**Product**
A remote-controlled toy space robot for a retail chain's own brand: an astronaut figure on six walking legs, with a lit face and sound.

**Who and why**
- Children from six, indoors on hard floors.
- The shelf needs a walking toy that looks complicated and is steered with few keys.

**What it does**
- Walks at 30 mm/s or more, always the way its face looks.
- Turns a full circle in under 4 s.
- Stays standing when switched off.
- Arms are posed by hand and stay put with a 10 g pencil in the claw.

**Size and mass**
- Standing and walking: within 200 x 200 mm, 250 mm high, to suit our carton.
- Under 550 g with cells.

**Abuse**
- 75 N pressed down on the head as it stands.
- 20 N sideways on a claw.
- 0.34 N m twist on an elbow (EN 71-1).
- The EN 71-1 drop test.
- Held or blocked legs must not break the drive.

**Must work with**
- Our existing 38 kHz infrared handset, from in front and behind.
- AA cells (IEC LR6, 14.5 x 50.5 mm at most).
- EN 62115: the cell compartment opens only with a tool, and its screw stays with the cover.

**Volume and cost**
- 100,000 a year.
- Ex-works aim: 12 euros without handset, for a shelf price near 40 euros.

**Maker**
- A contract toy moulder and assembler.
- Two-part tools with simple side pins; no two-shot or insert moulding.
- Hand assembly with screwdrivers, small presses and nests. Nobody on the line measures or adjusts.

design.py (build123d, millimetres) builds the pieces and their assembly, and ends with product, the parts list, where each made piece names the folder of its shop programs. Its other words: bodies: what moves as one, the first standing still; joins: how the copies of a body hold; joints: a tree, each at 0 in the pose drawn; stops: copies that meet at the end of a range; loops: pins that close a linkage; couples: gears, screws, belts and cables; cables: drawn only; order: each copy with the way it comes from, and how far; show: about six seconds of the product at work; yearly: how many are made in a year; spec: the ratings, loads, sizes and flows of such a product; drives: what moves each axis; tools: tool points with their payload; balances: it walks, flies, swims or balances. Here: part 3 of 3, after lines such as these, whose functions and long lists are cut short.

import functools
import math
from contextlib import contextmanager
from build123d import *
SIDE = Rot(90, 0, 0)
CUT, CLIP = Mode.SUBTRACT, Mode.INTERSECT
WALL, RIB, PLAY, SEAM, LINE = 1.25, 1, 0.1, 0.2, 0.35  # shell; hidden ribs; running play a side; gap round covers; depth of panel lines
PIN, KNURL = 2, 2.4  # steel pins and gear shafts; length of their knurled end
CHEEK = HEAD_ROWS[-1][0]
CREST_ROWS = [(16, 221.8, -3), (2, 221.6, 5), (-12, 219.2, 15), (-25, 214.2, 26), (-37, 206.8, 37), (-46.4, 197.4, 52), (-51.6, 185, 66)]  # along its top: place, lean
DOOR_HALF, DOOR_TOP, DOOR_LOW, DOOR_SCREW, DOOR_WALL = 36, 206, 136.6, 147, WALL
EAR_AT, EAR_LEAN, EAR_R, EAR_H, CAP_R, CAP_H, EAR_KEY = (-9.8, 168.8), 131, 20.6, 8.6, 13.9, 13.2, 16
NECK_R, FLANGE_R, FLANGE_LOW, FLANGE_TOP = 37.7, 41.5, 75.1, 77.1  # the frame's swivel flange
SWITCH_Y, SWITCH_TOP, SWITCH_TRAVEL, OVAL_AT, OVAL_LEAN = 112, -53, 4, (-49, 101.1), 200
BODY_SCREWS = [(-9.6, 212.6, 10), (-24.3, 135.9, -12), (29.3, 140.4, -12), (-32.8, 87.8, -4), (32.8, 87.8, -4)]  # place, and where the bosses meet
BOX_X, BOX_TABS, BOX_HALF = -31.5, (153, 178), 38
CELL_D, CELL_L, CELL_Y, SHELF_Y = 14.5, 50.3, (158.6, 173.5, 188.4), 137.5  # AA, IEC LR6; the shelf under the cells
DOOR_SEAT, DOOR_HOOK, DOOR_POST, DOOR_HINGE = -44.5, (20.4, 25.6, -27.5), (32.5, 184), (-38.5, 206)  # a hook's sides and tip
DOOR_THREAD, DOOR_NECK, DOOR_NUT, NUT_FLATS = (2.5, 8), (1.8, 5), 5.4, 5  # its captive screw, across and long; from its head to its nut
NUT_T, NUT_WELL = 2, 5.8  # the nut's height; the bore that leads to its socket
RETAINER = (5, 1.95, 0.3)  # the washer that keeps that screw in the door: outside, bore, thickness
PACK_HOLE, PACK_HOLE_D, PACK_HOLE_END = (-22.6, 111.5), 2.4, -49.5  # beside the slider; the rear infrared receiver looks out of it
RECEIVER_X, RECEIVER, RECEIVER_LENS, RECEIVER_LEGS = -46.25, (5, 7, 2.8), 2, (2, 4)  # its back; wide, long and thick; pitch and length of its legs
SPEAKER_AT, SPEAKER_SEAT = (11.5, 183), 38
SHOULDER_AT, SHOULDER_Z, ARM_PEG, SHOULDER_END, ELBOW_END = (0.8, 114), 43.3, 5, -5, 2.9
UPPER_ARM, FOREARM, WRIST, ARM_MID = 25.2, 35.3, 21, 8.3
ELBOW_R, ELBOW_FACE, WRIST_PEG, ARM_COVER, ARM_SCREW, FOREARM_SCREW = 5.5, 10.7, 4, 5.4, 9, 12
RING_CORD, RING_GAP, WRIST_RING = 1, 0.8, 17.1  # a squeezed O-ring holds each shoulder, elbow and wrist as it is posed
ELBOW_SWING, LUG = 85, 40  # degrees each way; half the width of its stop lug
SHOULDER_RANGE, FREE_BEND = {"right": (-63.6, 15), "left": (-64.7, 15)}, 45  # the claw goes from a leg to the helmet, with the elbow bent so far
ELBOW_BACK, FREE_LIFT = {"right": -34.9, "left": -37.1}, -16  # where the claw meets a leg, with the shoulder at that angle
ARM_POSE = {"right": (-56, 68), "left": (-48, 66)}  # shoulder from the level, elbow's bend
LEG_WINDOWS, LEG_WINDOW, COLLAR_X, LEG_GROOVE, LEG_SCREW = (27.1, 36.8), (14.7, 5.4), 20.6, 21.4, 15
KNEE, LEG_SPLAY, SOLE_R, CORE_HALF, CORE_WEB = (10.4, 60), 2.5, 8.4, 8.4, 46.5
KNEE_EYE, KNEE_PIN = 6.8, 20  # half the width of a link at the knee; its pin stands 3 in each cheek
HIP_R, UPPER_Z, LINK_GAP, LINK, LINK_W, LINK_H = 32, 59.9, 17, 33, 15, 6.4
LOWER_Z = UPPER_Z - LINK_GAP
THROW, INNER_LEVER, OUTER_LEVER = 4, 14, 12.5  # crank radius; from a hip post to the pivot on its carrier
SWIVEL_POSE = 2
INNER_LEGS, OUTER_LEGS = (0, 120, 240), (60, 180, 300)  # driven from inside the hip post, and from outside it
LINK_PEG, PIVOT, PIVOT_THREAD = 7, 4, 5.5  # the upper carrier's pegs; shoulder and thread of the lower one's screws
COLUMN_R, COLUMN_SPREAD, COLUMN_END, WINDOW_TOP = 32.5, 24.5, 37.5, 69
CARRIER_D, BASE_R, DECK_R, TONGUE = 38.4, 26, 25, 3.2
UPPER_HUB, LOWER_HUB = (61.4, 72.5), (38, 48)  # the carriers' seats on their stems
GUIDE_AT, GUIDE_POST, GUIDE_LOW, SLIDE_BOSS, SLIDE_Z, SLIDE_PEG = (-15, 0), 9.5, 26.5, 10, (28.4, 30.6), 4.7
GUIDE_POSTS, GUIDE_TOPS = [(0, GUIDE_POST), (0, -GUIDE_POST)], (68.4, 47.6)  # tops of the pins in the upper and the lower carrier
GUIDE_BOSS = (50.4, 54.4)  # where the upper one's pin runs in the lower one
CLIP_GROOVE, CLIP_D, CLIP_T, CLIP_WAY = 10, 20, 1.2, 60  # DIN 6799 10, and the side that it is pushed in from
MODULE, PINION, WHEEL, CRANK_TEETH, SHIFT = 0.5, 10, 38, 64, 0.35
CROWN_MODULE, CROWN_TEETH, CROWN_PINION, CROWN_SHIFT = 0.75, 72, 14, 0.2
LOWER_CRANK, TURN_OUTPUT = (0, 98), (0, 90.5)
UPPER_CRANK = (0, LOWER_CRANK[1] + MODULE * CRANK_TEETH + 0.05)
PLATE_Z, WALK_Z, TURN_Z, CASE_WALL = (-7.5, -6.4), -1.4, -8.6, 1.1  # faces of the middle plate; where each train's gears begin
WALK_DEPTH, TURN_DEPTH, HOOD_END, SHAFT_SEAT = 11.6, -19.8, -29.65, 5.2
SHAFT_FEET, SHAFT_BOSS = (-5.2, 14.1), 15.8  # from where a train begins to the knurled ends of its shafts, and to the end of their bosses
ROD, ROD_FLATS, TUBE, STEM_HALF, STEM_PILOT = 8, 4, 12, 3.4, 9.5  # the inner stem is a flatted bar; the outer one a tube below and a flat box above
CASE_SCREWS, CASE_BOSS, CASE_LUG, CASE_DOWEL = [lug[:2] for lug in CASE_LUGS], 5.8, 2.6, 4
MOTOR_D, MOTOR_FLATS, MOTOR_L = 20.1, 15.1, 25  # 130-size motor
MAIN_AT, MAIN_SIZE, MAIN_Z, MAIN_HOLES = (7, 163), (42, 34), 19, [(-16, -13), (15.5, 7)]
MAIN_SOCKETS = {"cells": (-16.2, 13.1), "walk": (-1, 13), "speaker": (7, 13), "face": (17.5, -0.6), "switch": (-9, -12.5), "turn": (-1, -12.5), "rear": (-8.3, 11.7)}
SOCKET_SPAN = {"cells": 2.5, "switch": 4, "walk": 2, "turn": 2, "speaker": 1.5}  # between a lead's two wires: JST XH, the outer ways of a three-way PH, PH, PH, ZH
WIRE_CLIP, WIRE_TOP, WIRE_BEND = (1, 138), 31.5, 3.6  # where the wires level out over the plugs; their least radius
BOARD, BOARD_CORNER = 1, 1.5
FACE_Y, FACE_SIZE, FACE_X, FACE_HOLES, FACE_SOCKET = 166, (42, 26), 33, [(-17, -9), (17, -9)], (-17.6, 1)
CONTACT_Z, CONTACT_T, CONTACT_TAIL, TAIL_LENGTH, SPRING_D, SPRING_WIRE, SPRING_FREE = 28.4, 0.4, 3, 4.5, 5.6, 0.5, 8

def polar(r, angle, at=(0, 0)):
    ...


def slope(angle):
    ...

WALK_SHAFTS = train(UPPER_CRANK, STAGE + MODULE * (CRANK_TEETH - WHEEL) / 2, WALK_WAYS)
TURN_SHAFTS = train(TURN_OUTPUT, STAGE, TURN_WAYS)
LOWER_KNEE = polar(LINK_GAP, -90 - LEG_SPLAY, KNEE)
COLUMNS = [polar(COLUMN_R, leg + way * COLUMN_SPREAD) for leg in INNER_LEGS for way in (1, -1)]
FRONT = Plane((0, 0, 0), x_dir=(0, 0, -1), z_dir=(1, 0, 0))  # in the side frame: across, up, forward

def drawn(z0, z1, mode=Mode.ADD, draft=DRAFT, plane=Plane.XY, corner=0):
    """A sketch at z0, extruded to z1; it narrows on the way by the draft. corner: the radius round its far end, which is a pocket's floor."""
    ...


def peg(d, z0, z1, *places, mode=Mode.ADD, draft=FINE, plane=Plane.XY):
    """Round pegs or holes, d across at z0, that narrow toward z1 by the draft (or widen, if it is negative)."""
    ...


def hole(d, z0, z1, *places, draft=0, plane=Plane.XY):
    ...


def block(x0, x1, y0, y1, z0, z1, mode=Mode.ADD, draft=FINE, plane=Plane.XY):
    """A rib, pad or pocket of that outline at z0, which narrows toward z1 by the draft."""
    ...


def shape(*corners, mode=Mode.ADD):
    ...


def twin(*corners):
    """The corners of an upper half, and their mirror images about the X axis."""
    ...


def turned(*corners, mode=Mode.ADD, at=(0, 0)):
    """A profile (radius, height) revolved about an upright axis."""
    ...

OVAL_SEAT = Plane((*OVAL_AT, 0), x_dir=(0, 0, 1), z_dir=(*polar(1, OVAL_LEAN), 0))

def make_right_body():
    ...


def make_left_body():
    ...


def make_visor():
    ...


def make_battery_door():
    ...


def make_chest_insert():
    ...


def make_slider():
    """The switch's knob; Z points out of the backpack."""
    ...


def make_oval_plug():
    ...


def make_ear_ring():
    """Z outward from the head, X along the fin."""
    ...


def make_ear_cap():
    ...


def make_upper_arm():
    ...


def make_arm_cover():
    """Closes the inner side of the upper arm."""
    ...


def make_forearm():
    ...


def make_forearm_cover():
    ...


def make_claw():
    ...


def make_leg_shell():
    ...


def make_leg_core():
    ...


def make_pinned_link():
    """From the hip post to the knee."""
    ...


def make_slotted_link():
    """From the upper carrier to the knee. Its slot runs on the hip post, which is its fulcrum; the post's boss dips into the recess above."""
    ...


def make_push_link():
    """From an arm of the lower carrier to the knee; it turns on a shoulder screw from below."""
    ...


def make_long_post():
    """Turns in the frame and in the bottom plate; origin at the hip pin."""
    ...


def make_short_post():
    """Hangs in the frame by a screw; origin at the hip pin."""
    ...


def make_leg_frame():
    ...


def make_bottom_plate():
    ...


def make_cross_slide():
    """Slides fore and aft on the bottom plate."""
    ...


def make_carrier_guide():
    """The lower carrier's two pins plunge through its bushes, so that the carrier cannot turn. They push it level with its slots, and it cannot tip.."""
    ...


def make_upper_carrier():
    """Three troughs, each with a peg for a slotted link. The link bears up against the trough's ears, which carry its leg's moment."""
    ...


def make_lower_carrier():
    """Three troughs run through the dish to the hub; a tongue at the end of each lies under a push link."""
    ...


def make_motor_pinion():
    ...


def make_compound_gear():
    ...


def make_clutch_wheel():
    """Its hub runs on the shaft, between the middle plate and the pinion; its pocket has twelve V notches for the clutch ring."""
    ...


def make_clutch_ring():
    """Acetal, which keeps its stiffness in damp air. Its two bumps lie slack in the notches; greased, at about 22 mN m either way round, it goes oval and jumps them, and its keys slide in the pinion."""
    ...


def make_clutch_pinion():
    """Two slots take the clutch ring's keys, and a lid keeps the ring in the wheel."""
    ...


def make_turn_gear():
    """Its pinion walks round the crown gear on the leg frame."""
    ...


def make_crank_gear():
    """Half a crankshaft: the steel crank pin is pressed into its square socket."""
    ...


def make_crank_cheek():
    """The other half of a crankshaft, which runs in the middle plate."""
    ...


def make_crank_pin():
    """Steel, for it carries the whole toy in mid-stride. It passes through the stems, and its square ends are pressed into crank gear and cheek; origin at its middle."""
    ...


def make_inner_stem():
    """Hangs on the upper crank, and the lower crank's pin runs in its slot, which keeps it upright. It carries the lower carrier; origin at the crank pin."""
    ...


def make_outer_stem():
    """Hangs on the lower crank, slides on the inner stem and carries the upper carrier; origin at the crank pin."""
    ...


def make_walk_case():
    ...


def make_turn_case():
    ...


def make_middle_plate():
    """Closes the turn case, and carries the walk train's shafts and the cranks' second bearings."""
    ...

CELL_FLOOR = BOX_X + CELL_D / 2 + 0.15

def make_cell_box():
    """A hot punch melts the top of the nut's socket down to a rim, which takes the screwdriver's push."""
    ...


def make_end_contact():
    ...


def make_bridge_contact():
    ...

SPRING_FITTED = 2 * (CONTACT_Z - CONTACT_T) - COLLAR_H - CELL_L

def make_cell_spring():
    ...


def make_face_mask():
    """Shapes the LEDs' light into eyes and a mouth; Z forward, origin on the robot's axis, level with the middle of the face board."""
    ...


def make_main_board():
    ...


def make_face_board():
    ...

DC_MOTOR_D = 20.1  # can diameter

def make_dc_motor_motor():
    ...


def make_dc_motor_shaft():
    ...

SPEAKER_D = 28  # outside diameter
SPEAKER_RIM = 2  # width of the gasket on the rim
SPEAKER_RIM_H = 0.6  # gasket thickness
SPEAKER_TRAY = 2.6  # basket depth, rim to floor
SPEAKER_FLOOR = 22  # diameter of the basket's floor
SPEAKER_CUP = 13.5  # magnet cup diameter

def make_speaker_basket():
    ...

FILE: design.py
def make_speaker_cone():
    a, g, c = SPEAKER_D / 2 - SPEAKER_RIM, -SPEAKER_RIM_H, SPEAKER_CUP * 0.36
    roll, low = 0.07 * SPEAKER_D, -SPEAKER_TRAY + 0.6
    with BuildPart() as cone:
        with BuildSketch(Plane.XZ):  # rim, roll, cone and dome: one curve drawn twice, 0.25 mm apart
            with BuildLine():
                for up in (0, 0.25):
                    Line((a - 0.02, g + up), (a - 0.8, g + up))
                    ThreePointArc((a - 0.8, g + up), (a - 0.8 - roll / 2, g + up + 0.1 * roll), (a - 0.8 - roll, g + up))
                    Line((a - 0.8 - roll, g + up), (c, low + up))
                    ThreePointArc((c, low + up), (c / 2, low + up + 0.19 * c), (0, low + up + 0.25 * c))
                Line((a - 0.02, g), (a - 0.02, g + 0.25))
                Line((0, low + 0.25 * c), (0, low + 0.25 * c + 0.25))
            make_face()
        revolve(axis=Axis.Z)
    return cone.part


def make_speaker_gasket():
    with BuildPart() as gasket:
        Cylinder(SPEAKER_D / 2, SPEAKER_RIM_H, align=(Align.CENTER, Align.CENTER, Align.MAX))
        Cylinder(SPEAKER_D / 2 - SPEAKER_RIM, SPEAKER_RIM_H, align=(Align.CENTER, Align.CENTER, Align.MAX), mode=Mode.SUBTRACT)
    return gasket.part


def make_speaker_terminals():
    wide = (SPEAKER_FLOOR - SPEAKER_CUP) / 2 - 0.6
    with BuildPart() as terminals:
        with Locations((0, -(SPEAKER_FLOOR + SPEAKER_CUP) / 4, -SPEAKER_TRAY - 0.5)):
            Box(SPEAKER_CUP * 0.38, wide, 0.6, align=(Align.CENTER, Align.CENTER, Align.MAX))
        with Locations((-SPEAKER_CUP * 0.1, -(SPEAKER_FLOOR + SPEAKER_CUP) / 4, -SPEAKER_TRAY - 1.1), (SPEAKER_CUP * 0.1, -(SPEAKER_FLOOR + SPEAKER_CUP) / 4, -SPEAKER_TRAY - 1.1)):
            Cylinder(min(wide, SPEAKER_CUP * 0.2) * 0.4, 0.2, align=(Align.CENTER, Align.CENTER, Align.MAX))  # solder
    return terminals.part


SLIDE_SWITCH_L = 12.7  # body length along the travel
SLIDE_SWITCH_W = 6.9  # body width
SLIDE_SWITCH_H = 8  # body height, along the lever
SLIDE_SWITCH_TURN = 0  # 0: lever up from the board, 90: lever level with the board
SLIDE_SWITCH_MID = 4.0  # height of the body's middle above the board
SLIDE_SWITCH_LEVER = 4  # how far the lever stands out
SLIDE_SWITCH_LEVER_X = 4  # lever size along the travel
SLIDE_SWITCH_LEVER_Y = 3  # lever size across
SLIDE_SWITCH_TRAVEL = 4  # travel from one position to the next
SLIDE_SWITCH_WAYS = 2  # positions
SLIDE_SWITCH_PINS = [[-4.7, 0], [0, 0], [4.7, 0]]  # pins' places on the board, x and y
SLIDE_SWITCH_PEGS = []  # x of the frame's solder legs, if it has them
SLIDE_SWITCH_PIN = 1.2  # pin width


def make_slide_switch_body():
    run = SLIDE_SWITCH_TRAVEL * (SLIDE_SWITCH_WAYS - 1)
    with BuildPart() as body:
        with Locations(Location((0, 0, SLIDE_SWITCH_MID), (SLIDE_SWITCH_TURN, 0, 0))):
            Box(SLIDE_SWITCH_L - 0.4, SLIDE_SWITCH_W - 0.4, SLIDE_SWITCH_H)  # base
            with Locations((0, 0, 0.4)):
                Box(SLIDE_SWITCH_L, SLIDE_SWITCH_W, SLIDE_SWITCH_H - 0.8)  # steel frame folded round it
            with Locations((0, 0, SLIDE_SWITCH_H / 2)):
                Box(SLIDE_SWITCH_LEVER_X + run + 0.2, SLIDE_SWITCH_LEVER_Y + 0.2, 2, mode=Mode.SUBTRACT)
        with Locations(*[(x, y, -1.2) for x, y in SLIDE_SWITCH_PINS]):
            Box(SLIDE_SWITCH_PIN, 0.4, 4)
        for x in SLIDE_SWITCH_PEGS:
            with Locations((x, 0, -1)):
                Box(0.3, 1.1, 4)
    return body.part


def make_slide_switch_lever():
    with BuildPart() as lever:  # drawn at the -x end of its travel
        with Locations(Location((-SLIDE_SWITCH_TRAVEL * (SLIDE_SWITCH_WAYS - 1) / 2, 0, SLIDE_SWITCH_MID), (SLIDE_SWITCH_TURN, 0, 0))):
            with Locations((0, 0, SLIDE_SWITCH_H / 2 - 0.95)):
                Box(SLIDE_SWITCH_LEVER_X, SLIDE_SWITCH_LEVER_Y, SLIDE_SWITCH_LEVER + 0.95, align=(Align.CENTER, Align.CENTER, Align.MIN))
    return lever.part


def screw(d, length, head, high, flange=0, neck=(0, 0), point=True):
    """A cross-recessed screw; with a flange, a washer-head one. neck: diameter and length of a plain shank under the head."""
    with BuildPart() as screw:
        rim = [(flange / 2, 0), (flange / 2, d / 4), (head / 2, d * 0.3)] if flange else [(head / 2, 0)]
        tip = [(0.2, -length), (d / 2, 0.8 * d - length)] if point else [(d / 2 - 0.3, -length), (d / 2, 0.3 - length)]
        shank = [(d / 2, -neck[1]), (neck[0] / 2, -neck[1]), (neck[0] / 2, 0)] if neck[1] else [(d / 2, 0)]
        turned((0, -length), *tip, *shank, *rim, (head / 2, high * 0.58), (head / 3, high), (0, high))
        for dx, dy in ((head * 0.28, 0.25), (0.25, head * 0.28)):
            block(-dx, dx, -dy, dy, high, high * 0.4, CUT, 0)
    return screw.part


def make_door_nut():
    with BuildPart() as nut:
        with drawn(0, NUT_T, draft=0):
            RegularPolygon(NUT_FLATS / 2, 6, major_radius=False)
        turned((0, 0), (2.5, 0), (3, 0.31), (3, NUT_T - 0.31), (2.5, NUT_T), (0, NUT_T), mode=CLIP)
        hole(DOOR_THREAD[0], 0, NUT_T)
    return nut.part


def make_retainer():
    """The screw's thread is run through it once; then it rides on the neck, behind the door."""
    with BuildPart() as washer:
        peg(RETAINER[0], 0, RETAINER[2], draft=0)
        hole(RETAINER[1], 0, RETAINER[2])
    return washer.part


def make_receiver():
    """Origin on its back, behind the lens; its legs point along -X. From +Y they are output, ground and supply, as on a TSOP382 or VS1838."""
    (wide, long, thick), (pitch, legs) = RECEIVER, RECEIVER_LEGS
    with BuildPart() as receiver:
        block(wide / 2 - long, wide / 2, -wide / 2, wide / 2, 0, thick, draft=0)
        add(Pos(0, 0, thick) * Solid.make_sphere(RECEIVER_LENS, angle1=0))
        for y in (-pitch, 0, pitch):
            block(wide / 2 - long - legs, wide / 2 - long, y - 0.25, y + 0.25, 0.8, 1.2, draft=0)
    return receiver.part


def steel_pin(length):
    """Its straight knurl, at the origin, bites into the hole that it is pressed in."""
    with BuildPart() as pin:
        peg(PIN, 0, length, draft=0)
        chamfer(pin.edges().filter_by(GeomType.CIRCLE), 0.2)
        with drawn(0.3, KNURL, draft=0):
            with PolarLocations(PIN / 2 - 0.1, 10):
                RegularPolygon(0.13, 3)
    return pin.part


def make_cell():
    with BuildPart() as cell:
        Cylinder(7.15, CELL_L - 1.2, align=(Align.CENTER, Align.CENTER, Align.MIN))
        chamfer(cell.edges().filter_by(GeomType.CIRCLE), 0.4)
        Cylinder(2.55, CELL_L, align=(Align.CENTER, Align.CENTER, Align.MIN))
    return cell.part


def o_ring(bore):
    with BuildPart() as o_ring:
        Torus((bore + RING_CORD) / 2, RING_CORD / 2)
    return o_ring.part


def make_clip():
    with BuildPart() as clip:
        with drawn(0, CLIP_T, draft=0):
            Circle(CLIP_D / 2)
            Circle(CLIP_GROOVE / 2, mode=CUT)
            shape(*twin((0, 4.15), (3.1, 4.15), (10, 4.4)), mode=CUT)
    return clip.part


# ---------------------------------------------------------------- places
FLIP, FORWARD, BACKWARD = Rot(180, 0, 0), Location(FRONT), Location(FRONT) * Rot(0, 180, 0)
LEGS = INNER_LEGS + OUTER_LEGS
HANDS = {"right": 1, "left": -1}


def on_side(x, y, z=0):
    return SIDE * Pos(x, y, z)


def point(place, *at):
    return [round(v, 3) for v in (place * Pos(*at or (0, 0, 0))).position]


def way(place, *along):
    return [round(v, 5) for v in (place * Pos(*along)).position - place.position]


def leg_pose(azimuth):
    """Where a leg's post, pinned link, core and driven link stand with both cranks forward."""
    inner = azimuth in INNER_LEGS
    lever = -INNER_LEVER if inner else OUTER_LEVER
    hip, pin = polar(HIP_R, azimuth + SWIVEL_POSE), polar(HIP_R + lever, azimuth + SWIVEL_POSE, (THROW, 0))
    reach = math.dist(hip, pin) * (-1 if inner else 1)
    plane = Pos(*hip) * Rot(0, 0, math.degrees(math.atan2((pin[1] - hip[1]) / reach, (pin[0] - hip[0]) / reach)))
    hip_z, driven_z = (LOWER_Z, UPPER_Z) if inner else (UPPER_Z, LOWER_Z)
    driven = (reach + LINK - lever, driven_z)
    span = math.dist((0, hip_z), driven)
    lift = math.degrees(math.atan2(driven_z - hip_z, driven[0]) + math.acos((LINK ** 2 + span ** 2 - LINK_GAP ** 2) / (2 * LINK * span)) * (-1 if inner else 1))
    upper, lower = (driven, polar(LINK, lift, (0, hip_z)))[::1 if inner else -1]
    tilt = math.degrees(math.atan2(lower[0] - upper[0], upper[1] - lower[1])) + LEG_SPLAY
    return {"post": plane * Pos(0, 0, hip_z), "pinned": plane * Pos(0, 0, hip_z) * Rot(0, -lift, 0), "driven": plane * Pos(reach, 0, driven_z),
            "leg": plane * Pos(upper[0], 0, upper[1]) * Rot(0, -tilt, 0) * Pos(-KNEE[0], 0, -KNEE[1])}


def outward(hand, at, z, angle):
    """A place on the right or left flank, with Z outward and X turned by the angle as seen from the right."""
    return on_side(*at, HANDS[hand] * z) * Rot(0, 0, angle) * (FLIP if hand == "left" else Location())


def meshing(shafts, phase, teeth):
    """Each gear's turn along a train, so that its pinion's teeth stand in the gaps of the wheel before."""
    phases = []
    for a, b in zip(shafts, shafts[1:]):
        toward = math.degrees(math.atan2(b[1] - a[1], b[0] - a[0]))
        phase, teeth = toward + 180 + 180 / PINION - (phase - toward) * teeth / PINION, WHEEL
        phases.append(phase)
    return phases


POSES = [leg_pose(a) for a in LEGS]
UPPER_ARMS = [outward(hand, SHOULDER_AT, SHOULDER_Z, ARM_POSE[hand][0]) for hand in HANDS]
FOREARMS = [arm * Pos(UPPER_ARM, 0) * Rot(0, 0, HANDS[hand] * ARM_POSE[hand][1]) for hand, arm in zip(HANDS, UPPER_ARMS)]
EARS = [outward(hand, EAR_AT, CHEEK + 0.1, EAR_LEAN) for hand in HANDS]
WALK_GEARS = [on_side(*at, WALK_Z) * Rot(0, 0, turn) for at, turn in zip(WALK_SHAFTS[1:], meshing(WALK_SHAFTS, 90 / CRANK_TEETH, CRANK_TEETH))]
TURN_GEARS = [on_side(*at, TURN_Z) * Rot(0, 0, turn) * FLIP for at, turn in zip(TURN_SHAFTS[1:], meshing(TURN_SHAFTS, 0, WHEEL))]
MOTORS = [on_side(*WALK_SHAFTS[3], PLATE_Z[0]) * Rot(0, 0, 90), on_side(*TURN_SHAFTS[3], PLATE_Z[1]) * Rot(0, 0, 90) * FLIP]
FRAME, STEMS = Rot(0, 0, SWIVEL_POSE), Pos(THROW, 0, 0)
CARRIERS, SLIDE = STEMS * FRAME, FRAME * Pos(polar(THROW, SWIVEL_POSE)[0], 0, 0)
SWITCH = Location(Plane((SWITCH_TOP + SLIDE_SWITCH_H, 0, SWITCH_Y), x_dir=(0, -1, 0), z_dir=(-1, 0, 0)))
SPEAKER = on_side(*SPEAKER_AT, -SPEAKER_SEAT) * Rot(0, 0, 70) * FLIP
MASK, MAIN = SIDE * Pos(0, FACE_Y) * FORWARD, on_side(*MAIN_AT, MAIN_Z)
FACE = MASK * Pos(0, 0, FACE_X)
CELLS = [on_side(BOX_X, y) * (FLIP if k == 1 else Location()) * Pos(0, 0, CONTACT_T - CONTACT_Z) for k, y in enumerate(CELL_Y)]  # each from its spring's foot
PIN_ACROSS = Rot(90, 0, 0)
CRANKS = [on_side(*at) for at in (UPPER_CRANK, LOWER_CRANK)]
DOOR_BOLT = on_side(DOOR_SEAT - WALL, DOOR_SCREW) * BACKWARD
REAR = on_side(RECEIVER_X, PACK_HOLE[1], -PACK_HOLE[0]) * BACKWARD
PIVOT_SHOULDER = TONGUE + PLAY

if __name__ == "__main__":
    big_screw, small_screw, long_screw, washer_screw = screw(2.6, 8, 4.9, 2.16), screw(2.2, 6.5, 4.2, 1.83), screw(2.2, 9.5, 4.2, 1.83), screw(2, 6, 3.6, 1.7, 6.5)
    wide_screw, pivot_screw = screw(2.6, 8, 4.9, 2.16, 10), screw(2.6, PIVOT_SHOULDER + PIVOT_THREAD, 4.9, 2.16, 7, (PIVOT, PIVOT_SHOULDER))
    pins, arm_ring, wrist_ring = {length: steel_pin(length) for length in (14, 16, 20, 24, 28)}, o_ring(ARM_PEG), o_ring(WRIST_PEG)
    ear_ring, ear_cap, upper_arm, arm_cover, forearm, forearm_cover, claw = make_ear_ring(), make_ear_cap(), make_upper_arm(), make_arm_cover(), make_forearm(), make_forearm_cover(), make_claw()
    leg_shell, leg_core, long_post, short_post = make_leg_shell(), make_leg_core(), make_long_post(), make_short_post()
    pinned_link, slotted_link, push_link = make_pinned_link(), make_slotted_link(), make_push_link()
    crank_gear, crank_cheek, crank_pin = make_crank_gear(), make_crank_cheek(), make_crank_pin()
    clutch_wheel, clutch_ring, clutch_pinion, compound_gear, motor_pinion = make_clutch_wheel(), make_clutch_ring(), make_clutch_pinion(), make_compound_gear(), make_motor_pinion()
    motor, motor_shaft, cell, cell_spring, end_contact, bridge_contact = make_dc_motor_motor(), make_dc_motor_shaft(), make_cell(), make_cell_spring(), make_end_contact(), make_bridge_contact()
    assembly = Compound(children=[
        FRAME * make_leg_frame(),  # Leg frame-1
        FRAME * make_bottom_plate(),  # Bottom plate-1
        *[FRAME * Pos(*at, COLUMN_END - 1.5) * FLIP * small_screw for at in COLUMNS],  # Base screw
        SLIDE * make_cross_slide(),  # Cross slide-1
        CARRIERS * make_carrier_guide(),  # Carrier guide-1
        *[FRAME * Pos(x, 0, SLIDE_Z[1] + PLAY) * washer_screw for x in (SLIDE_BOSS, -SLIDE_BOSS)],  # Slide screw
        CARRIERS * make_upper_carrier(),  # Upper carrier-1
        CARRIERS * Pos(*GUIDE_AT, GUIDE_TOPS[0]) * FLIP * pins[28],  # Guide pin-1
        CARRIERS * Pos(0, 0, UPPER_HUB[0] - CLIP_T - 0.08) * Rot(0, 0, CLIP_WAY + 180) * make_clip(),  # Carrier clip-1
        CARRIERS * make_lower_carrier(),  # Lower carrier-1
        *[CARRIERS * Pos(*at, GUIDE_TOPS[1]) * FLIP * pins[24] for at in GUIDE_POSTS],  # Plunger pin
        CARRIERS * Pos(0, 0, LOWER_HUB[0] - PLAY / 2) * FLIP * wide_screw,  # Carrier screw-1
        *[pose["post"] * long_post for pose in POSES[:3]],  # Long post
        *[pose["post"] * short_post for pose in POSES[3:]],  # Short post
        *[pose["post"] * Pos(0, 0, FLANGE_TOP + PLAY - UPPER_Z) * washer_screw for pose in POSES[3:]],  # Post screw
        *[pose["pinned"] * pinned_link for pose in POSES],  # Pinned link
        *[pose["pinned"] * Pos(0, 7, 0) * PIN_ACROSS * pins[14] for pose in POSES],  # Hip pin
        *[pose["driven"] * slotted_link for pose in POSES[:3]],  # Slotted link
        *[pose["driven"] * push_link for pose in POSES[3:]],  # Push link
        *[pose["driven"] * Pos(0, 0, -LINK_H / 2 - PLAY / 2) * FLIP * wide_screw for pose in POSES[:3]],  # Link screw
        *[pose["driven"] * Pos(0, 0, -LINK_H / 2 - PIVOT_SHOULDER) * FLIP * pivot_screw for pose in POSES[3:]],  # Pivot screw
        *[pose["leg"] * leg_core for pose in POSES],  # Leg core
        *[pose["leg"] * leg_shell for pose in POSES],  # Leg shell

        *[pose["leg"] * Pos(KNEE[0], KNEE_PIN / 2, KNEE[1]) * PIN_ACROSS * pins[KNEE_PIN] for pose in POSES],  # Upper knee pin
        *[pose["leg"] * Pos(LOWER_KNEE[0], KNEE_PIN / 2, LOWER_KNEE[1]) * PIN_ACROSS * pins[KNEE_PIN] for pose in POSES],  # Lower knee pin
        *[pose["leg"] * Pos(9.4, 0, LEG_SCREW) * Rot(0, -90, 0) * small_screw for pose in POSES],  # Leg screw
        SIDE * make_walk_case(),  # Walk case-1
        SIDE * make_middle_plate(),  # Middle plate-1
        SIDE * make_turn_case(),  # Turn case-1
        *[on_side(*at, PLATE_Z[1] + CASE_LUG) * long_screw for at in CASE_SCREWS],  # Case screw
        *[place * crank_gear for place in CRANKS],  # Crank gear
        *[place * crank_cheek for place in CRANKS],  # Crank cheek
        *[place * Pos(THROW, 0, 0) * crank_pin for place in CRANKS],  # Crank pin
        STEMS * on_side(*UPPER_CRANK) * make_inner_stem(),  # Inner stem-1
        STEMS * on_side(*LOWER_CRANK) * make_outer_stem(),  # Outer stem-1
        on_side(*TURN_OUTPUT, TURN_Z) * FLIP * make_turn_gear(),  # Turn gear-1
        on_side(*TURN_OUTPUT, HOOD_END - SHAFT_SEAT + 0.2) * pins[28],  # Turn shaft-1
        *[gears[0] * clutch_pinion for gears in (WALK_GEARS, TURN_GEARS)],  # Clutch pinion
        *[gears[0] * clutch_ring for gears in (WALK_GEARS, TURN_GEARS)],  # Clutch ring
        *[gears[0] * clutch_wheel for gears in (WALK_GEARS, TURN_GEARS)],  # Clutch wheel
        *[gears[1] * compound_gear for gears in (WALK_GEARS, TURN_GEARS)],  # Compound gear
        *[place * Pos(0, 0, SHAFT_FEET[0]) * pins[20] for place in WALK_GEARS[:2]],  # Walk shaft
        *[place * Pos(0, 0, SHAFT_FEET[1]) * FLIP * pins[16] for place in TURN_GEARS[:2]],  # Gear shaft
        *[gears[2] * Pos(0, 0, z) * motor_pinion for gears, z in ((WALK_GEARS, -1.4), (TURN_GEARS, -0.2))],  # Motor pinion
        *[place * motor for place in MOTORS],  # Motor
        *[place * motor_shaft for place in MOTORS],  # Motor shaft
        MAIN * make_main_board(),  # Main board-1
        *[MAIN * Pos(*at, BOARD) * small_screw for at in MAIN_HOLES],  # Board screw
        SIDE * make_right_body(),  # Right body-1
        SIDE * make_left_body(),  # Left body-1
        *[on_side(x, y, meet + WALL) * big_screw for x, y, meet in BODY_SCREWS],  # Body screw
        SIDE * make_visor(),  # Visor-1
        MASK * make_face_mask(),  # Face mask-1
        FACE * make_face_board(),  # Face board-1
        *[FACE * Pos(*at) * FLIP * small_screw for at in FACE_HOLES],  # Face screw
        SIDE * make_chest_insert(),  # Chest insert-1
        SIDE * Location(OVAL_SEAT) * make_oval_plug(),  # Oval plug-1
        SWITCH * make_slide_switch_body(),  # Switch-1
        SWITCH * make_slide_switch_lever(),  # Switch lever-1
        SWITCH * Pos(-SWITCH_TRAVEL / 2, 0, SLIDE_SWITCH_H + PLAY) * make_slider(),  # Slider-1
        SPEAKER * make_speaker_basket(),  # Speaker basket-1
        SPEAKER * make_speaker_cone(),  # Speaker cone-1
        SPEAKER * make_speaker_gasket(),  # Speaker gasket-1
        SPEAKER * make_speaker_terminals(),  # Speaker terminals-1
        SIDE * make_cell_box(),  # Cell box-1
        *[outward(hand, (BOX_X, y), CONTACT_Z - CONTACT_T, 0) * end_contact for hand, y in (("left", CELL_Y[0]), ("right", CELL_Y[2]))],  # End contact
        *[outward(hand, (BOX_X, y), CONTACT_Z - CONTACT_T, 0) * bridge_contact for hand, y in (("right", CELL_Y[0]), ("left", CELL_Y[2]))],  # Bridge contact
        *[place * cell_spring for place in CELLS],  # Cell spring
        *[place * Pos(0, 0, SPRING_FITTED) * cell for place in CELLS],  # Cell
        SIDE * make_battery_door(),  # Battery door-1
        DOOR_BOLT * screw(*DOOR_THREAD, 4.9, 2, neck=DOOR_NECK, point=False),  # Door screw-1
        DOOR_BOLT * Pos(0, 0, -WALL - PLAY) * FLIP * make_retainer(),  # Door retainer-1
        DOOR_BOLT * Pos(0, 0, -DOOR_NUT) * FLIP * make_door_nut(),  # Door nut-1
        REAR * make_receiver(),  # Rear receiver-1
        *[place * ear_ring for place in EARS],  # Ear ring
        *[place * ear_cap for place in EARS],  # Ear cap
        *[place * Pos(0, 0, -WALL - 0.1) * FLIP * small_screw for place in EARS],  # Ear screw
        *[place * upper_arm for place in UPPER_ARMS],  # Upper arm
        *[place * arm_cover for place in UPPER_ARMS],  # Arm cover
        *[place * Pos(ARM_SCREW, 0, ARM_COVER - 1.4) * FLIP * small_screw for place in UPPER_ARMS],  # Arm screw
        *[place * Pos(0, 0, SHOULDER_END + RING_GAP / 2) * arm_ring for place in UPPER_ARMS],  # Shoulder ring
        *[place * Pos(0, 0, SHOULDER_END) * FLIP * washer_screw for place in UPPER_ARMS],  # Shoulder screw
        *[place * Pos(UPPER_ARM, 0, ELBOW_END + RING_GAP / 2) * arm_ring for place in UPPER_ARMS],  # Elbow ring
        *[place * Pos(UPPER_ARM, 0, ELBOW_END) * FLIP * washer_screw for place in UPPER_ARMS],  # Elbow screw
        *[place * forearm for place in FOREARMS],  # Forearm
        *[place * forearm_cover for place in FOREARMS],  # Forearm cover
        *[place * Pos(FOREARM_SCREW, 0, ARM_MID - 2.7) * FLIP * small_screw for place in FOREARMS],  # Forearm screw
        *[place * Pos(FOREARM, 0, ARM_MID) * claw for place in FOREARMS],  # Claw
        *[place * Pos(WRIST_RING, 0, ARM_MID) * Rot(0, 90, 0) * wrist_ring for place in FOREARMS],  # Wrist ring
    ])


# ---------------------------------------------------------------- product
WHITE, BLUE, BLACK, NATURAL = "#ecedee plastic", "#0b4cc0 plastic", "#1c1c1f plastic", "#f1eee2 plastic"
POM = "acetal (POM)"
MOULDED = [("ABS", WHITE, "Right body, Left body, Battery door, Ear cap, Leg shell"),
           ("ABS", BLUE, "Ear ring, Chest insert, Slider, Oval plug, Arm cover, Forearm, Forearm cover, Leg frame, Lower carrier"),
           ("ABS", BLACK, "Leg core, Pinned link, Slotted link, Push link, Upper carrier, Bottom plate, Walk case, Middle plate, Turn case, Face mask"),
           ("ABS", WHITE, "Cell box"), ("PC", "#141317 plastic", "Visor"),  # the visor is smoked: it passes the LEDs' light and infrared
           (POM, BLACK, "Long post, Short post, Cross slide, Outer stem"), ("PA6-GF30", BLACK, "Carrier guide, Inner stem, Claw"), ("PA6-GF30", BLUE, "Upper arm"),
           (POM, NATURAL, "Compound gear, Clutch ring, Turn gear, Crank gear, Crank cheek"), ("PA6", NATURAL, "Motor pinion, Clutch pinion, Clutch wheel")]
MOTOR_NAME, SWITCH_NAME, SPEAKER_NAME = "small brushed DC motor 130, 6 V, 12500 rpm", "slide switch SPDT, 12.7 x 6.9, 4 mm travel, lever 4", "small loudspeaker 28 x 5, 8 ohm, 0.5 W"
X, Y, Z, DOWN, RIGHT, BACK = [1, 0, 0], [0, 1, 0], [0, 0, 1], [0, 0, -1], [0, -1, 0], [-1, 0, 0]


def made(name, material, finish):
    return {name: {"folder": name.lower().replace(" ", "_"), "material": material, "finish": finish}}


def steel_screw(name, grams, d, pitch, start, end):
    return {"bought": name, "material": "steel", "finish": "zinc steel", "grams": grams, "threads": [{"male": True, "d": d, "pitch": pitch, "from": [0, 0, -start], "to": [0, 0, -end]}]}


def copies(name, count):
    return [f"{name}-{k + 1}" for k in range(count)]


def put(what, start=None, travel=40):
    return {"put": [what] if isinstance(what, str) else what, **({"from": start, "travel": travel} if start else {})}


def hinge(name, on, moves, at, axis, **more):
    return {"name": name, "type": "hinge", "on": on, "moves": moves, "at": at, "axis": axis, **more}


pieces = {}
for material, finish, names in MOULDED:
    for name in names.split(", "):
        pieces |= made(name, material, finish)
pieces["Cell box"]["set"] = True  # heat-staked over the door's nut
for name in ("End contact", "Bridge contact"):
    pieces |= made(name, "steel DC01", "nickel")  # soft, for its tails are folded over; the coil springs press the cells
    pieces[name]["set"] = True
pieces |= made("Crank pin", "steel 11SMn30", "nickel") | made("Cell spring", "spring steel", "nickel") | made("Main board", "FR4", "green") | made("Face board", "FR4", "green")
pieces |= {f"{name} screw": {"bought": "TAPPING 2.2x6.5"} for name in ("Base", "Leg", "Board", "Face", "Ear", "Arm", "Forearm")}
pieces |= {f"{name} screw": steel_screw("washer-head tapping screw 2 x 6", 0.33, 2, -0.9, 0, 6) for name in ("Slide", "Post", "Shoulder", "Elbow")}
pieces |= {f"{name} screw": steel_screw("washer-head tapping screw 2.6 x 8, head 10", 0.85, 2.6, -1.17, 0, 8) for name in ("Carrier", "Link")}
pieces |= {"Pivot screw": steel_screw("washer-head shoulder tapping screw 2.6 x 5.5, shoulder 4 x 3.3", 0.88, 2.6, -1.17, PIVOT_SHOULDER, PIVOT_SHOULDER + PIVOT_THREAD),
           "Door screw": steel_screw("captive pan-head screw M2.5 x 8, neck 1.8 x 5", 0.45, 2.5, 0.45, DOOR_NECK[1], DOOR_THREAD[1]), "Door nut": {"bought": "ISO4032 M2.5"},
           "Door retainer": {"bought": "retaining washer for a captive M2.5 screw, 5 x 1.95 x 0.3", "material": "nylon", "finish": "white plastic", "grams": 0.01, "flexible": True},
           "Rear receiver": {"bought": "infrared receiver module 38 kHz, 2.5 to 5.5 V, side view", "material": "epoxy", "finish": "black plastic", "grams": 0.3}}
pieces |= {name: {"bought": f"steel pin 2 x {length}, knurled at one end", "material": "steel", "finish": "nickel", "grams": round(0.0246 * length, 2)}
           for name, length in (("Hip pin", 14), ("Upper knee pin", KNEE_PIN), ("Lower knee pin", KNEE_PIN), ("Gear shaft", 16), ("Walk shaft", 20), ("Plunger pin", 24), ("Guide pin", 28), ("Turn shaft", 28))}
pieces |= {f"{name} ring": {"bought": f"ORING {bore}x{RING_CORD}"} for name, bore in (("Shoulder", ARM_PEG), ("Elbow", ARM_PEG), ("Wrist", WRIST_PEG))}
pieces |= {"Body screw": {"bought": "TAPPING 2.6x8"}, "Case screw": {"bought": "TAPPING 2.2x9.5"}, "Carrier clip": {"bought": f"DIN6799 {CLIP_GROOVE}"}, "Cell": {"bought": "CELL AA", "grams": 23},
           "Motor": {"bought": MOTOR_NAME, "material": "steel", "finish": "zinc steel", "grams": 16.6}, "Motor shaft": {"bought": MOTOR_NAME, "material": "steel", "finish": "steel", "grams": 0.27},
           "Switch": {"bought": SWITCH_NAME, "material": "zinc steel", "finish": "zinc steel", "grams": 1.54}, "Switch lever": {"bought": SWITCH_NAME, "material": "pom", "finish": "black plastic", "grams": 0.3},
           "Speaker basket": {"bought": SPEAKER_NAME, "material": "zinc steel", "finish": "zinc steel", "grams": 5.2},
           "Speaker cone": {"bought": SPEAKER_NAME, "material": "paper or polyester film", "finish": "black", "grams": 0.16, "flexible": True},
           "Speaker gasket": {"bought": SPEAKER_NAME, "material": "grey board", "finish": "grey", "grams": 0.08},
           "Speaker terminals": {"bought": SPEAKER_NAME, "material": "epoxy board with solder pads", "finish": "green", "grams": 0.03}}

SPEAKER_PARTS = ["Speaker basket-1", "Speaker cone-1", "Speaker gasket-1", "Speaker terminals-1"]
CONTACTS, SPRUNG = copies("End contact", 2) + copies("Bridge contact", 2), ["End contact-1", *copies("Bridge contact", 2)]
bodies = {"frame": ["Leg frame-1", "Bottom plate-1", *copies("Base screw", 6), *copies("Slide screw", 2)],
          "torso": ["Right body-1", "Left body-1", *copies("Body screw", 5), "Visor-1", "Face mask-1", "Face board-1", *copies("Face screw", 2), "Chest insert-1", "Oval plug-1", "Switch-1", *SPEAKER_PARTS,
                    "Cell box-1", *CONTACTS, *copies("Cell spring", 3), *copies("Cell", 3), "Battery door-1", "Door screw-1", "Door retainer-1", "Door nut-1", "Rear receiver-1", *copies("Ear ring", 2), *copies("Ear cap", 2), *copies("Ear screw", 2),
                    "Walk case-1", "Middle plate-1", "Turn case-1", *copies("Case screw", 4), *copies("Gear shaft", 2), *copies("Walk shaft", 2), "Turn shaft-1", *copies("Motor", 2), "Main board-1", *copies("Board screw", 2)],
          "upper crank": ["Crank gear-1", "Crank cheek-1", "Crank pin-1"], "lower crank": ["Crank gear-2", "Crank cheek-2", "Crank pin-2"], "turn gear": ["Turn gear-1"], "inner stem": ["Inner stem-1", "Carrier screw-1"], "outer stem": ["Outer stem-1", "Carrier clip-1"],
          "lower carrier": ["Lower carrier-1", *copies("Plunger pin", 2)], "upper carrier": ["Upper carrier-1", "Guide pin-1", *copies("Link screw", 3)], "cross slide": ["Cross slide-1"], "carrier guide": ["Carrier guide-1"], "slider": ["Switch lever-1", "Slider-1"]}
joints = [hinge("swivel", "frame", "torso", [0, 0, FLANGE_LOW + 1], Z),
          hinge("walk", "torso", "upper crank", point(CRANKS[0], 0, 0, WALK_DEPTH), Y), hinge("lower crank", "torso", "lower crank", point(CRANKS[1], 0, 0, WALK_DEPTH), Y),
          hinge("turn gear", "torso", "turn gear", point(on_side(*TURN_OUTPUT, -22)), Y),
          hinge("upper crank pin", "upper crank", "inner stem", point(STEMS * CRANKS[0]), Y),
          {"name": "stems", "type": "slide", "on": "inner stem", "moves": "outer stem", "at": [THROW, 0, UPPER_HUB[0] + 5], "axis": Z},
          hinge("lower carrier", "inner stem", "lower carrier", [THROW, 0, LOWER_HUB[0] + 4], Z), hinge("upper carrier", "outer stem", "upper carrier", [THROW, 0, UPPER_HUB[0] + 5], Z),
          {"name": "cross slide", "type": "slide", "on": "frame", "moves": "cross slide", "at": point(SLIDE, 0, 0, SLIDE_Z[0] + 1), "axis": way(FRAME, *X)},
          {"name": "carrier guide", "type": "slide", "on": "cross slide", "moves": "carrier guide", "at": point(CARRIERS, 0, 0, SLIDE_Z[0] + 1), "axis": way(FRAME, *Y)},
          {"name": "switch", "type": "slide", "on": "torso", "moves": "slider", "at": point(SWITCH, -SWITCH_TRAVEL / 2, 0, SLIDE_SWITCH_H), "axis": RIGHT, "range": [0, SWITCH_TRAVEL]}]
loops = [{"between": ["outer stem", "lower crank"], "at": point(STEMS * CRANKS[1], 0, 0, STEM_HALF - 0.6), "axis": Y},
         *({"between": ["carrier guide", "lower carrier"], "type": "slot", "at": point(CARRIERS, 0, y, SLIDE_Z[0] + 1), "axis": X, "along": Z} for y in (GUIDE_POST, -GUIDE_POST)),
         {"between": ["lower carrier", "upper carrier"], "type": "slot", "at": point(CARRIERS, *GUIDE_AT, sum(GUIDE_BOSS) / 2), "axis": X, "along": Z}]
couples = [{"follows": "lower crank", "drive": "walk", "ratio": -1, "between": ["Crank gear-2", "Crank gear-1"]},
           {"follows": "turn gear", "drive": "swivel", "ratio": -CROWN_TEETH / CROWN_PINION, "between": ["Turn gear-1", "Leg frame-1"]}]
joins = [["Slider-1", "Switch lever-1", "press"], ["Guide pin-1", "Upper carrier-1", "press"], ["Turn shaft-1", "Turn case-1", "press"], ["Speaker gasket-1", "Left body-1", "glue"],
         *([contact, "Cell box-1", "stake"] for contact in CONTACTS),
         *([f"Cell spring-{n}", contact, "crimp"] for n, contact in enumerate(SPRUNG, 1)), ["Door nut-1", "Cell box-1", "press"], ["Cell box-1", "Door nut-1", "stake"], ["Rear receiver-1", "Right body-1", "glue"],
         *([f"{part}-{n}", f"{seat}-1", "press"] for part, seat in (("Plunger pin", "Lower carrier"), ("Walk shaft", "Middle plate"), ("Gear shaft", "Turn case")) for n in (1, 2)),
         *([f"Crank pin-{n}", f"Crank {seat}-{n}", "press"] for seat in ("gear", "cheek") for n in (1, 2)), ["Walk case-1", "Right body-1", "press"], ["Turn case-1", "Left body-1", "press"]]
stops, groups = [], []

for n, (name, gears, output, wheel, teeth) in enumerate((("walk", WALK_GEARS, "walk", "Crank gear-1", CRANK_TEETH), ("turn", TURN_GEARS, "turn gear", "Turn gear-1", WHEEL)), 1):
    bodies |= {f"{name} clutch": [f"Clutch {part}-{n}" for part in ("pinion", "ring", "wheel")],
               f"{name} compound": [f"Compound gear-{n}"], f"{name} rotor": [f"Motor shaft-{n}", f"Motor pinion-{n}"]}
    joints += [hinge(f"{name} {part}", "torso", f"{name} {part}", at, Y) for part, at in (("clutch", point(gears[0], 0, 0, 5)), ("compound", point(gears[1], 0, 0, 3)), ("rotor", point(MOTORS[n - 1])))]
    couples += [{"follows": f"{name} clutch", "drive": output, "ratio": -teeth / PINION, "between": [f"Clutch pinion-{n}", wheel]},
                {"follows": f"{name} compound", "drive": f"{name} clutch", "ratio": -WHEEL / PINION, "between": [f"Compound gear-{n}", f"Clutch wheel-{n}"]},
                {"follows": f"{name} rotor", "drive": f"{name} compound", "ratio": -WHEEL / PINION, "between": [f"Motor pinion-{n}", f"Compound gear-{n}"]}]
    joins.append([f"Motor pinion-{n}", f"Motor shaft-{n}", "press"])
    groups.append({"group": f"{name} motor", "steps": [put([f"Motor-{n}", f"Motor shaft-{n}"]), put(f"Motor pinion-{n}", way(MOTORS[n - 1], 0, 0, 1), 12)]})

for n, pose in enumerate(POSES, 1):
    inner, across, leg = n <= 3, way(pose["post"], 0, 1, 0), pose["leg"]
    post, link = (f"Long post-{n}", f"Slotted link-{n}") if inner else (f"Short post-{n - 3}", f"Push link-{n - 3}")
    pinned_knee, driven_knee = [point(leg, x, 0, z) for x, z in (KNEE, LOWER_KNEE)][::-1 if inner else 1]
    bodies |= {f"hip {n}": [post] + [f"Post screw-{n - 3}"] * (not inner), f"thigh {n}": [f"Pinned link-{n}", f"Hip pin-{n}"], f"link {n}": [link] + [f"Pivot screw-{n - 3}"] * (not inner),
               f"leg {n}": [f"{part}-{n}" for part in ("Leg core", "Leg shell", "Leg screw", "Upper knee pin", "Lower knee pin")]}
    joints += [hinge(f"hip swing {n}", "frame", f"hip {n}", [*point(pose["post"])[:2], WINDOW_TOP], Z), hinge(f"hip lift {n}", f"hip {n}", f"thigh {n}", point(pose["post"]), across),
               hinge(f"knee {n}", f"thigh {n}", f"leg {n}", pinned_knee, across), hinge(f"link knee {n}", f"leg {n}", f"link {n}", driven_knee, across)]
    loops += [{"between": [f"link {n}", "upper carrier" if inner else "lower carrier"], "at": point(pose["driven"], 0, 0, z), "axis": Z} for z in ((-2.8, 2.8) if inner else (-LINK_H / 2 - 0.3, -LINK_H / 2 - TONGUE + 0.4))]  # both ends of the eye
    joins += [[f"Hip pin-{n}", f"Pinned link-{n}", "press"], [f"Upper knee pin-{n}", f"Leg core-{n}", "press"], [f"Lower knee pin-{n}", f"Leg core-{n}", "press"]]
    groups.append({"group": f"leg {n}", "steps": [put(f"Leg core-{n}"), put([f"Pinned link-{n}", link], way(leg, -1, 0, 0), 25), put([f"Upper knee pin-{n}", f"Lower knee pin-{n}"], across, 20),
                                                  put(f"Leg shell-{n}", way(leg, 1, 0, 0), 30), put(f"Leg screw-{n}", way(leg, -1, 0, 0), 20), put(post, DOWN if inner else Z, 45), put(f"Hip pin-{n}", across, 20)]})

for n, (hand, arm, fore) in enumerate(zip(HANDS, UPPER_ARMS, FOREARMS), 1):
    (lift, bend), half, out, inward = ARM_POSE[hand], f"{hand.title()} body-1", way(arm, 0, 0, 1), way(arm, 0, 0, -1)
    bodies |= {f"{hand} upper arm": [f"{part}-{n}" for part in ("Upper arm", "Arm cover", "Arm screw", "Shoulder ring", "Shoulder screw", "Elbow ring", "Elbow screw")],
               f"{hand} forearm": [f"{part}-{n}" for part in ("Forearm", "Forearm cover", "Forearm screw")], f"{hand} claw": [f"Claw-{n}", f"Wrist ring-{n}"]}
    shoulder, elbow = [a - lift for a in SHOULDER_RANGE[hand]], [a - bend for a in (ELBOW_BACK[hand], ELBOW_SWING)]
    claw_leg = [f"Claw-{n}", f"Leg shell-{6 if hand == 'right' else 4}"]  # each range depends on the other joint: a straight arm rises to 45, and a raised one bends back to its lug
    joints += [hinge(f"{hand} shoulder", "torso", f"{hand} upper arm", point(arm, 0, 0, -3), RIGHT, range=shoulder, after={f"{hand} elbow": FREE_BEND - bend}, holds_by=[f"Shoulder ring-{n}", half]),
               hinge(f"{hand} elbow", f"{hand} upper arm", f"{hand} forearm", point(fore, 0, 0, ARM_MID), RIGHT, range=elbow, after={f"{hand} shoulder": FREE_LIFT - lift}, holds_by=[f"Elbow ring-{n}", f"Forearm cover-{n}"]),
               hinge(f"{hand} wrist", f"{hand} forearm", f"{hand} claw", point(fore, WRIST - 0.7, 0, ARM_MID), way(fore, 1, 0, 0), holds_by=[f"Wrist ring-{n}", f"Forearm-{n}"])]
    stops += [{"joint": f"{hand} shoulder", "at": at, "between": pair} for at, pair in zip(shoulder, (claw_leg, [f"Claw-{n}", half]))]
    stops += [{"joint": f"{hand} elbow", "at": at, "between": pair} for at, pair in zip(elbow, (claw_leg, [f"Forearm-{n}", f"Upper arm-{n}"]))]
    groups += [{"group": f"{hand} claw", "steps": [put(f"Claw-{n}"), put(f"Wrist ring-{n}", way(fore, -1, 0, 0), 6)]},
               {"group": f"{hand} arm", "steps": [put(f"Upper arm-{n}"), put(f"Arm cover-{n}", inward, 15), put(f"Arm screw-{n}", inward, 20), put(f"Forearm-{n}", inward, 20), put(f"@{hand} claw", inward, 20),
                                                   put(f"Forearm cover-{n}", inward, 20), put(f"Elbow ring-{n}", inward, 10), put([f"Forearm screw-{n}", f"Elbow screw-{n}"], inward, 20)]},
               {"group": f"{hand} half", "steps": [put(half), put(f"Ear ring-{n}", out, 15), put(f"Ear cap-{n}", out, 20), put(f"Ear screw-{n}", inward, 70), put(f"@{hand} arm", out, 20),
                                                    put(f"Shoulder ring-{n}", inward, 60), put(f"Shoulder screw-{n}", inward, 60)]}]
stops += [{"joint": "switch", "at": at, "between": ["Switch lever-1", "Switch-1"]} for at in (0, SWITCH_TRAVEL)]

order = groups + [
    {"group": "stems", "steps": [put("Outer stem-1"), put("Inner stem-1", DOWN, 85)]},
    {"group": "middle plate", "steps": [put("Middle plate-1"), put(copies("Walk shaft", 2), RIGHT, 25)]},
    *({"group": f"crank {n}", "steps": [put(f"Crank gear-{n}"), put(f"Crank pin-{n}", Y, 15)]} for n in (1, 2)),
    # The turn case lies on its back, and all is stacked in it from above. Pins of the press tool stand in the cranks' timing holes.
    {"group": "gearbox", "steps": [put("Turn case-1"), put(["Turn shaft-1", *copies("Gear shaft", 2)], RIGHT),
                                   *(put(part, RIGHT) for part in ("Turn gear-1", "Clutch pinion-2", "Clutch ring-2", "Clutch wheel-2", "Compound gear-2", "@walk motor", "@middle plate", copies("Crank cheek", 2), "@stems",
                                                                   "Compound gear-1", "Clutch wheel-1", "Clutch ring-1", "Clutch pinion-1", "@crank 1", "@crank 2", "@turn motor", "Walk case-1", copies("Case screw", 4),
                                                                   "Main board-1", copies("Board screw", 2)))]},
    {"group": "upper carrier", "steps": [put("Upper carrier-1"), put("Guide pin-1", Z, 35)]},
    {"group": "lower carrier", "steps": [put("Lower carrier-1"), put(copies("Plunger pin", 2), Z, 35)]},
    {"group": "base", "steps": [put("Bottom plate-1"), put("Carrier guide-1", Z, 20), put("Cross slide-1", Z, 25), put(copies("Slide screw", 2), Z, 30)]},
    *({"group": f"contact {n}", "steps": [put(contact), put(f"Cell spring-{n}", way(CELLS[n - 1], 0, 0, 1), 10)]} for n, contact in enumerate(SPRUNG, 1)),
    {"group": "cell box", "steps": [put("Cell box-1"), put("Door nut-1", X, 20), put(["@contact 1", "@contact 2", "@contact 3", "End contact-2"], BACK, 30)]},
    {"group": "face", "steps": [put("Face mask-1"), put("Face board-1", BACK, 15), put(copies("Face screw", 2), BACK, 20)]},
    {"group": "switch", "steps": [put(["Switch-1", "Switch lever-1"]), put("Slider-1", BACK, 10)]},
    {"group": "left side", "steps": [put("@left half"), put(SPEAKER_PARTS, RIGHT, 60), put(["@face", "Visor-1"], RIGHT, 60), put(["@cell box", "@switch", "Chest insert-1", "Oval plug-1"], RIGHT, 60)]},
    {"group": "right side", "steps": [put("@right half"), put("Rear receiver-1", Y, 45)]},
    # From the upper carrier to the base the chassis lies upside down in a nest, which holds the six legs as they stand here.
    put("Leg frame-1"), *(put(f"@leg {n}", DOWN, 45) for n in (4, 5, 6)), put(copies("Post screw", 3), Z, 20), put("@gearbox", Z, 60),
    put("@upper carrier", DOWN, 75), {"put": ["Carrier clip-1"], "path": [[round(v, 2) for v in (*polar(13, CLIP_WAY + SWIVEL_POSE), 0)], [0, 0, -70]]},
    *(put(f"@leg {n}", DOWN, 80) for n in (1, 2, 3)), put(copies("Link screw", 3), DOWN, 65), put("@lower carrier", DOWN, 60), put(["Carrier screw-1", *copies("Pivot screw", 3)], DOWN, 65),
    put("@base", DOWN, 55), put(copies("Base screw", 6), DOWN, 45),
    put("@left side", Y, 130), put("@right side", RIGHT, 100), put(copies("Body screw", 5), RIGHT, 80), put(copies("Cell", 3), BACK, 40), put("Door retainer-1", BACK, 20),
    {"put": ["Battery door-1"], "turn": {"at": point(on_side(*DOOR_HINGE)), "axis": Y, "angle": 7}, "path": [[-3, 0, -1.5], [-35, 0, 0]]}, put("Door screw-1", BACK, 25)]


def lead(colour, *corners, d=1):
    """A wire inside the torso, from corner to corner of the side frame and rounded at each."""
    corners = [Vector(point(SIDE, *p)) for p in corners]
    ways = [(b - a).normalized() for a, b in zip(corners, corners[1:])]
    points = [(corners[0], ways[0])]
    for corner, before, after in zip(corners[1:], ways, ways[1:]):
        half = before.get_angle(after) / 2
        back = WIRE_BEND * d * slope(half)
        middle = (corner + (after - before).normalized() * back * slope(half / 2), (before + after).normalized())
        points += [(corner - before * back, before), middle, (corner + after * back, after)] if half > 12 else [middle]
    return {"d": d, "finish": f"{colour} plastic", "through": [["torso", [round(v, 2) for v in p], [round(v, 3) for v in w]] for p, w in [*points, (corners[-1], ways[-1])]]}


def plugged(socket, pin, level=0):
    """A wire's start: from its pin on the main board up out of the socket."""
    x, y = MAIN_AT[0] + MAIN_SOCKETS[socket][0] + pin * SOCKET_SPAN.get(socket, 0) / 2, MAIN_AT[1] + MAIN_SOCKETS[socket][1]
    return [(x, y, MAIN_Z + BOARD + 0.1), (x, y, WIRE_TOP + level)]


def clipped(socket, pin, level):
    """From the main board through the clip on the walk case."""
    return [*plugged(socket, pin, level), *((WIRE_CLIP[0], WIRE_CLIP[1] + dy, WIRE_TOP + level) for dy in (3.5, -4.5))]


def shifted(points, dx=0, dy=0, dz=0):
    return [(x + dx, y + dy, z + dz) for x, y, z in points]


TAIL_X, TAIL_Z, SWITCH_PIN_X, TERMINAL = CELL_FLOOR + RIB + 0.5, CONTACT_Z + 1.8, SWITCH_TOP + SLIDE_SWITCH_H + 3.2, DC_MOTOR_D * 0.33
WALK_MOTOR, TURN_MOTOR = (*WALK_SHAFTS[3], PLATE_Z[0] - MOTOR_L - 2.2), (*TURN_SHAFTS[3], PLATE_Z[1] + MOTOR_L + 2.4)
TO_FACE = [(33, 167, 28), (36, 167, 25), (36, 167, FACE_SIZE[0] / 2 - 0.5)]
TO_REAR, IN_PACK = [(-6, 147, WIRE_TOP - 2), (-16, 139, 20), (-18, 126.3, 16.5), (-34.5, 125, 14.5)], [(-38, SWITCH_Y, 9.5), (RECEIVER_X - 1, SWITCH_Y, 9.5)]
LEG_END = RECEIVER[0] / 2 - RECEIVER[1] - RECEIVER_LEGS[1]

# Supply: one rail, 4.5 V from three AA cells, 0.4 A when walking and 1.1 A at most; cells > J1 > resettable fuse > Q10 against reversed cells > J2 > slide switch, the only hard stop.
# Walk motor: H-bridge Q1 to Q4, J3. Turn motor: H-bridge Q5 to Q8, J4. Each gate has its own line, for dead time, and rests off. Speaker: Q9, J5.
# Logic: the ATtiny1616 is fed through 22 ohm and 22 uF, and each infrared receiver through 100 ohm and 4.7 uF. Face LEDs and front receiver: five cores on J6. Rear receiver: three cores on J7, 1 output, 2 ground, 3 supply.
# Cells, switch, speaker, face and rear receiver each have a plug of their own series or pin count; only the two motors share one, with the same pin-out.
# No wire crosses a joint. Wires are 26 AWG, those to the face and the rear receiver 30 AWG
# A dab of hot glue, which is not drawn, relieves each soldered end
cables = [lead("red", *plugged("cells", -1), (-13, CELL_Y[2], TAIL_Z), (TAIL_X, CELL_Y[2], TAIL_Z)),
          lead("black", *plugged("cells", 1), (-16.5, 165, WIRE_TOP), (-16.5, CELL_Y[0], -TAIL_Z), (TAIL_X, CELL_Y[0], -TAIL_Z)),
          *(lead("red", *clipped("switch", pin, level), (-16, 129, 22 + level), (-33.5, 125.6, z + 3), (-37, SWITCH_Y, z), (SWITCH_PIN_X, SWITCH_Y, z)) for pin, level, z in ((-1, 0, 0), (1, 1, SLIDE_SWITCH_PINS[2][0]))),
          *(lead(colour, *clipped("turn", pin, level), (-17, 130, 26 + level), *shifted([TURN_MOTOR], 5.5, -pin * TERMINAL, 1.4), *shifted([TURN_MOTOR], 1, -pin * TERMINAL)) for colour, pin, level in (("blue", -1, 2), ("white", 1, 3))),
          *(lead(colour, *plugged("walk", pin), *shifted([(6, 184.5, WIRE_TOP), (3, 183, -20)], pin), *shifted([WALK_MOTOR], -12 + pin, pin * TERMINAL * 0.9, 0), *shifted([WALK_MOTOR], -1, pin * TERMINAL)) for colour, pin in (("blue", -1), ("white", 1))),
          *(lead("yellow", *plugged("speaker", pin), *shifted([(14, 186.5, WIRE_TOP), (16, 187, -14)], pin), *(point(SIDE.inverse() * SPEAKER, -pin * 1.35, -8.9, z) for z in (-10, -3.9))) for pin in (-1, 1)),
          *(lead("grey", *shifted([*plugged("face", 0, -3.5), *TO_FACE], dy=core), d=0.7) for core in range(-2, 3)),
          *(lead("grey", *shifted(plugged("rear", 0, core * 0.8 - 2), core), *shifted(TO_REAR, dz=core * 0.8), *shifted(IN_PACK, dy=-core * 0.8), point(SIDE.inverse() * REAR, LEG_END, -core * RECEIVER_LEGS[0], 1), d=0.7) for core in (-1, 0, 1))]

product = {
    "name": "Six-legged toy space robot", "yearly": 100000, "pieces": pieces, "bodies": bodies, "joins": joins, "joints": joints, "stops": stops, "loops": loops, "couples": couples, "cables": cables, "order": order,
    # On the cells a motor gives 0.7 mN m at 6,700 rpm and stalls at 2.6 mN m. The trains are 92:1 and 282:1 and lose a tenth in each stage; the clutches set the peaks.
    # A turn of the cranks lifts each tripod 8 mm. Without play it would walk 44 mm; all joints together lose 1 of the 4 mm throw, and the knees a little more, which leaves about 30.
    "drives": [{"joint": "walk", "by": ["Motor-1", "Motor shaft-1"], "rated": 0.045, "peak": 0.125, "speed": 430},
               {"joint": "swivel", "by": ["Motor-2", "Motor shaft-2"], "rated": 0.12, "peak": 0.34, "speed": 140}],
    "tools": [{"on": f"Claw-{n}", "at": point(fore, FOREARM, 0, ARM_MID), "payload_kg": 0.01} for n, fore in enumerate(FOREARMS, 1)],
    "balances": True,  # it walks; it needs no control for that, and stands on three or six feet without power
    "show": [{"move": {"switch": SWITCH_TRAVEL}, "seconds": 0.4}, {"light": True, "seconds": 0.4}, {"move": {"walk": 720}, "seconds": 2, "steady": True},
             {"move": {"swivel": 90}, "seconds": 1}, {"move": {"walk": 1440}, "seconds": 2, "steady": True},
             {"move": {"swivel": 0, "right shoulder": 55, "right elbow": -34, "left shoulder": 45, "left elbow": -30}, "seconds": 1.2}],
    "spec": {"grams": 420, "volts": 4.5,
             "loads": [{"on": "Right body-1", "newtons": 75, "way": DOWN, "at": [0, -5, CREST_ROWS[1][1]]},  # a hand that leans on the helmet
                       {"on": "Claw-1", "newtons": 20, "way": RIGHT}, {"joint": "right elbow", "newton_metres": 0.34}]},  # a knock; the torque of the toy test, EN 71-1
}
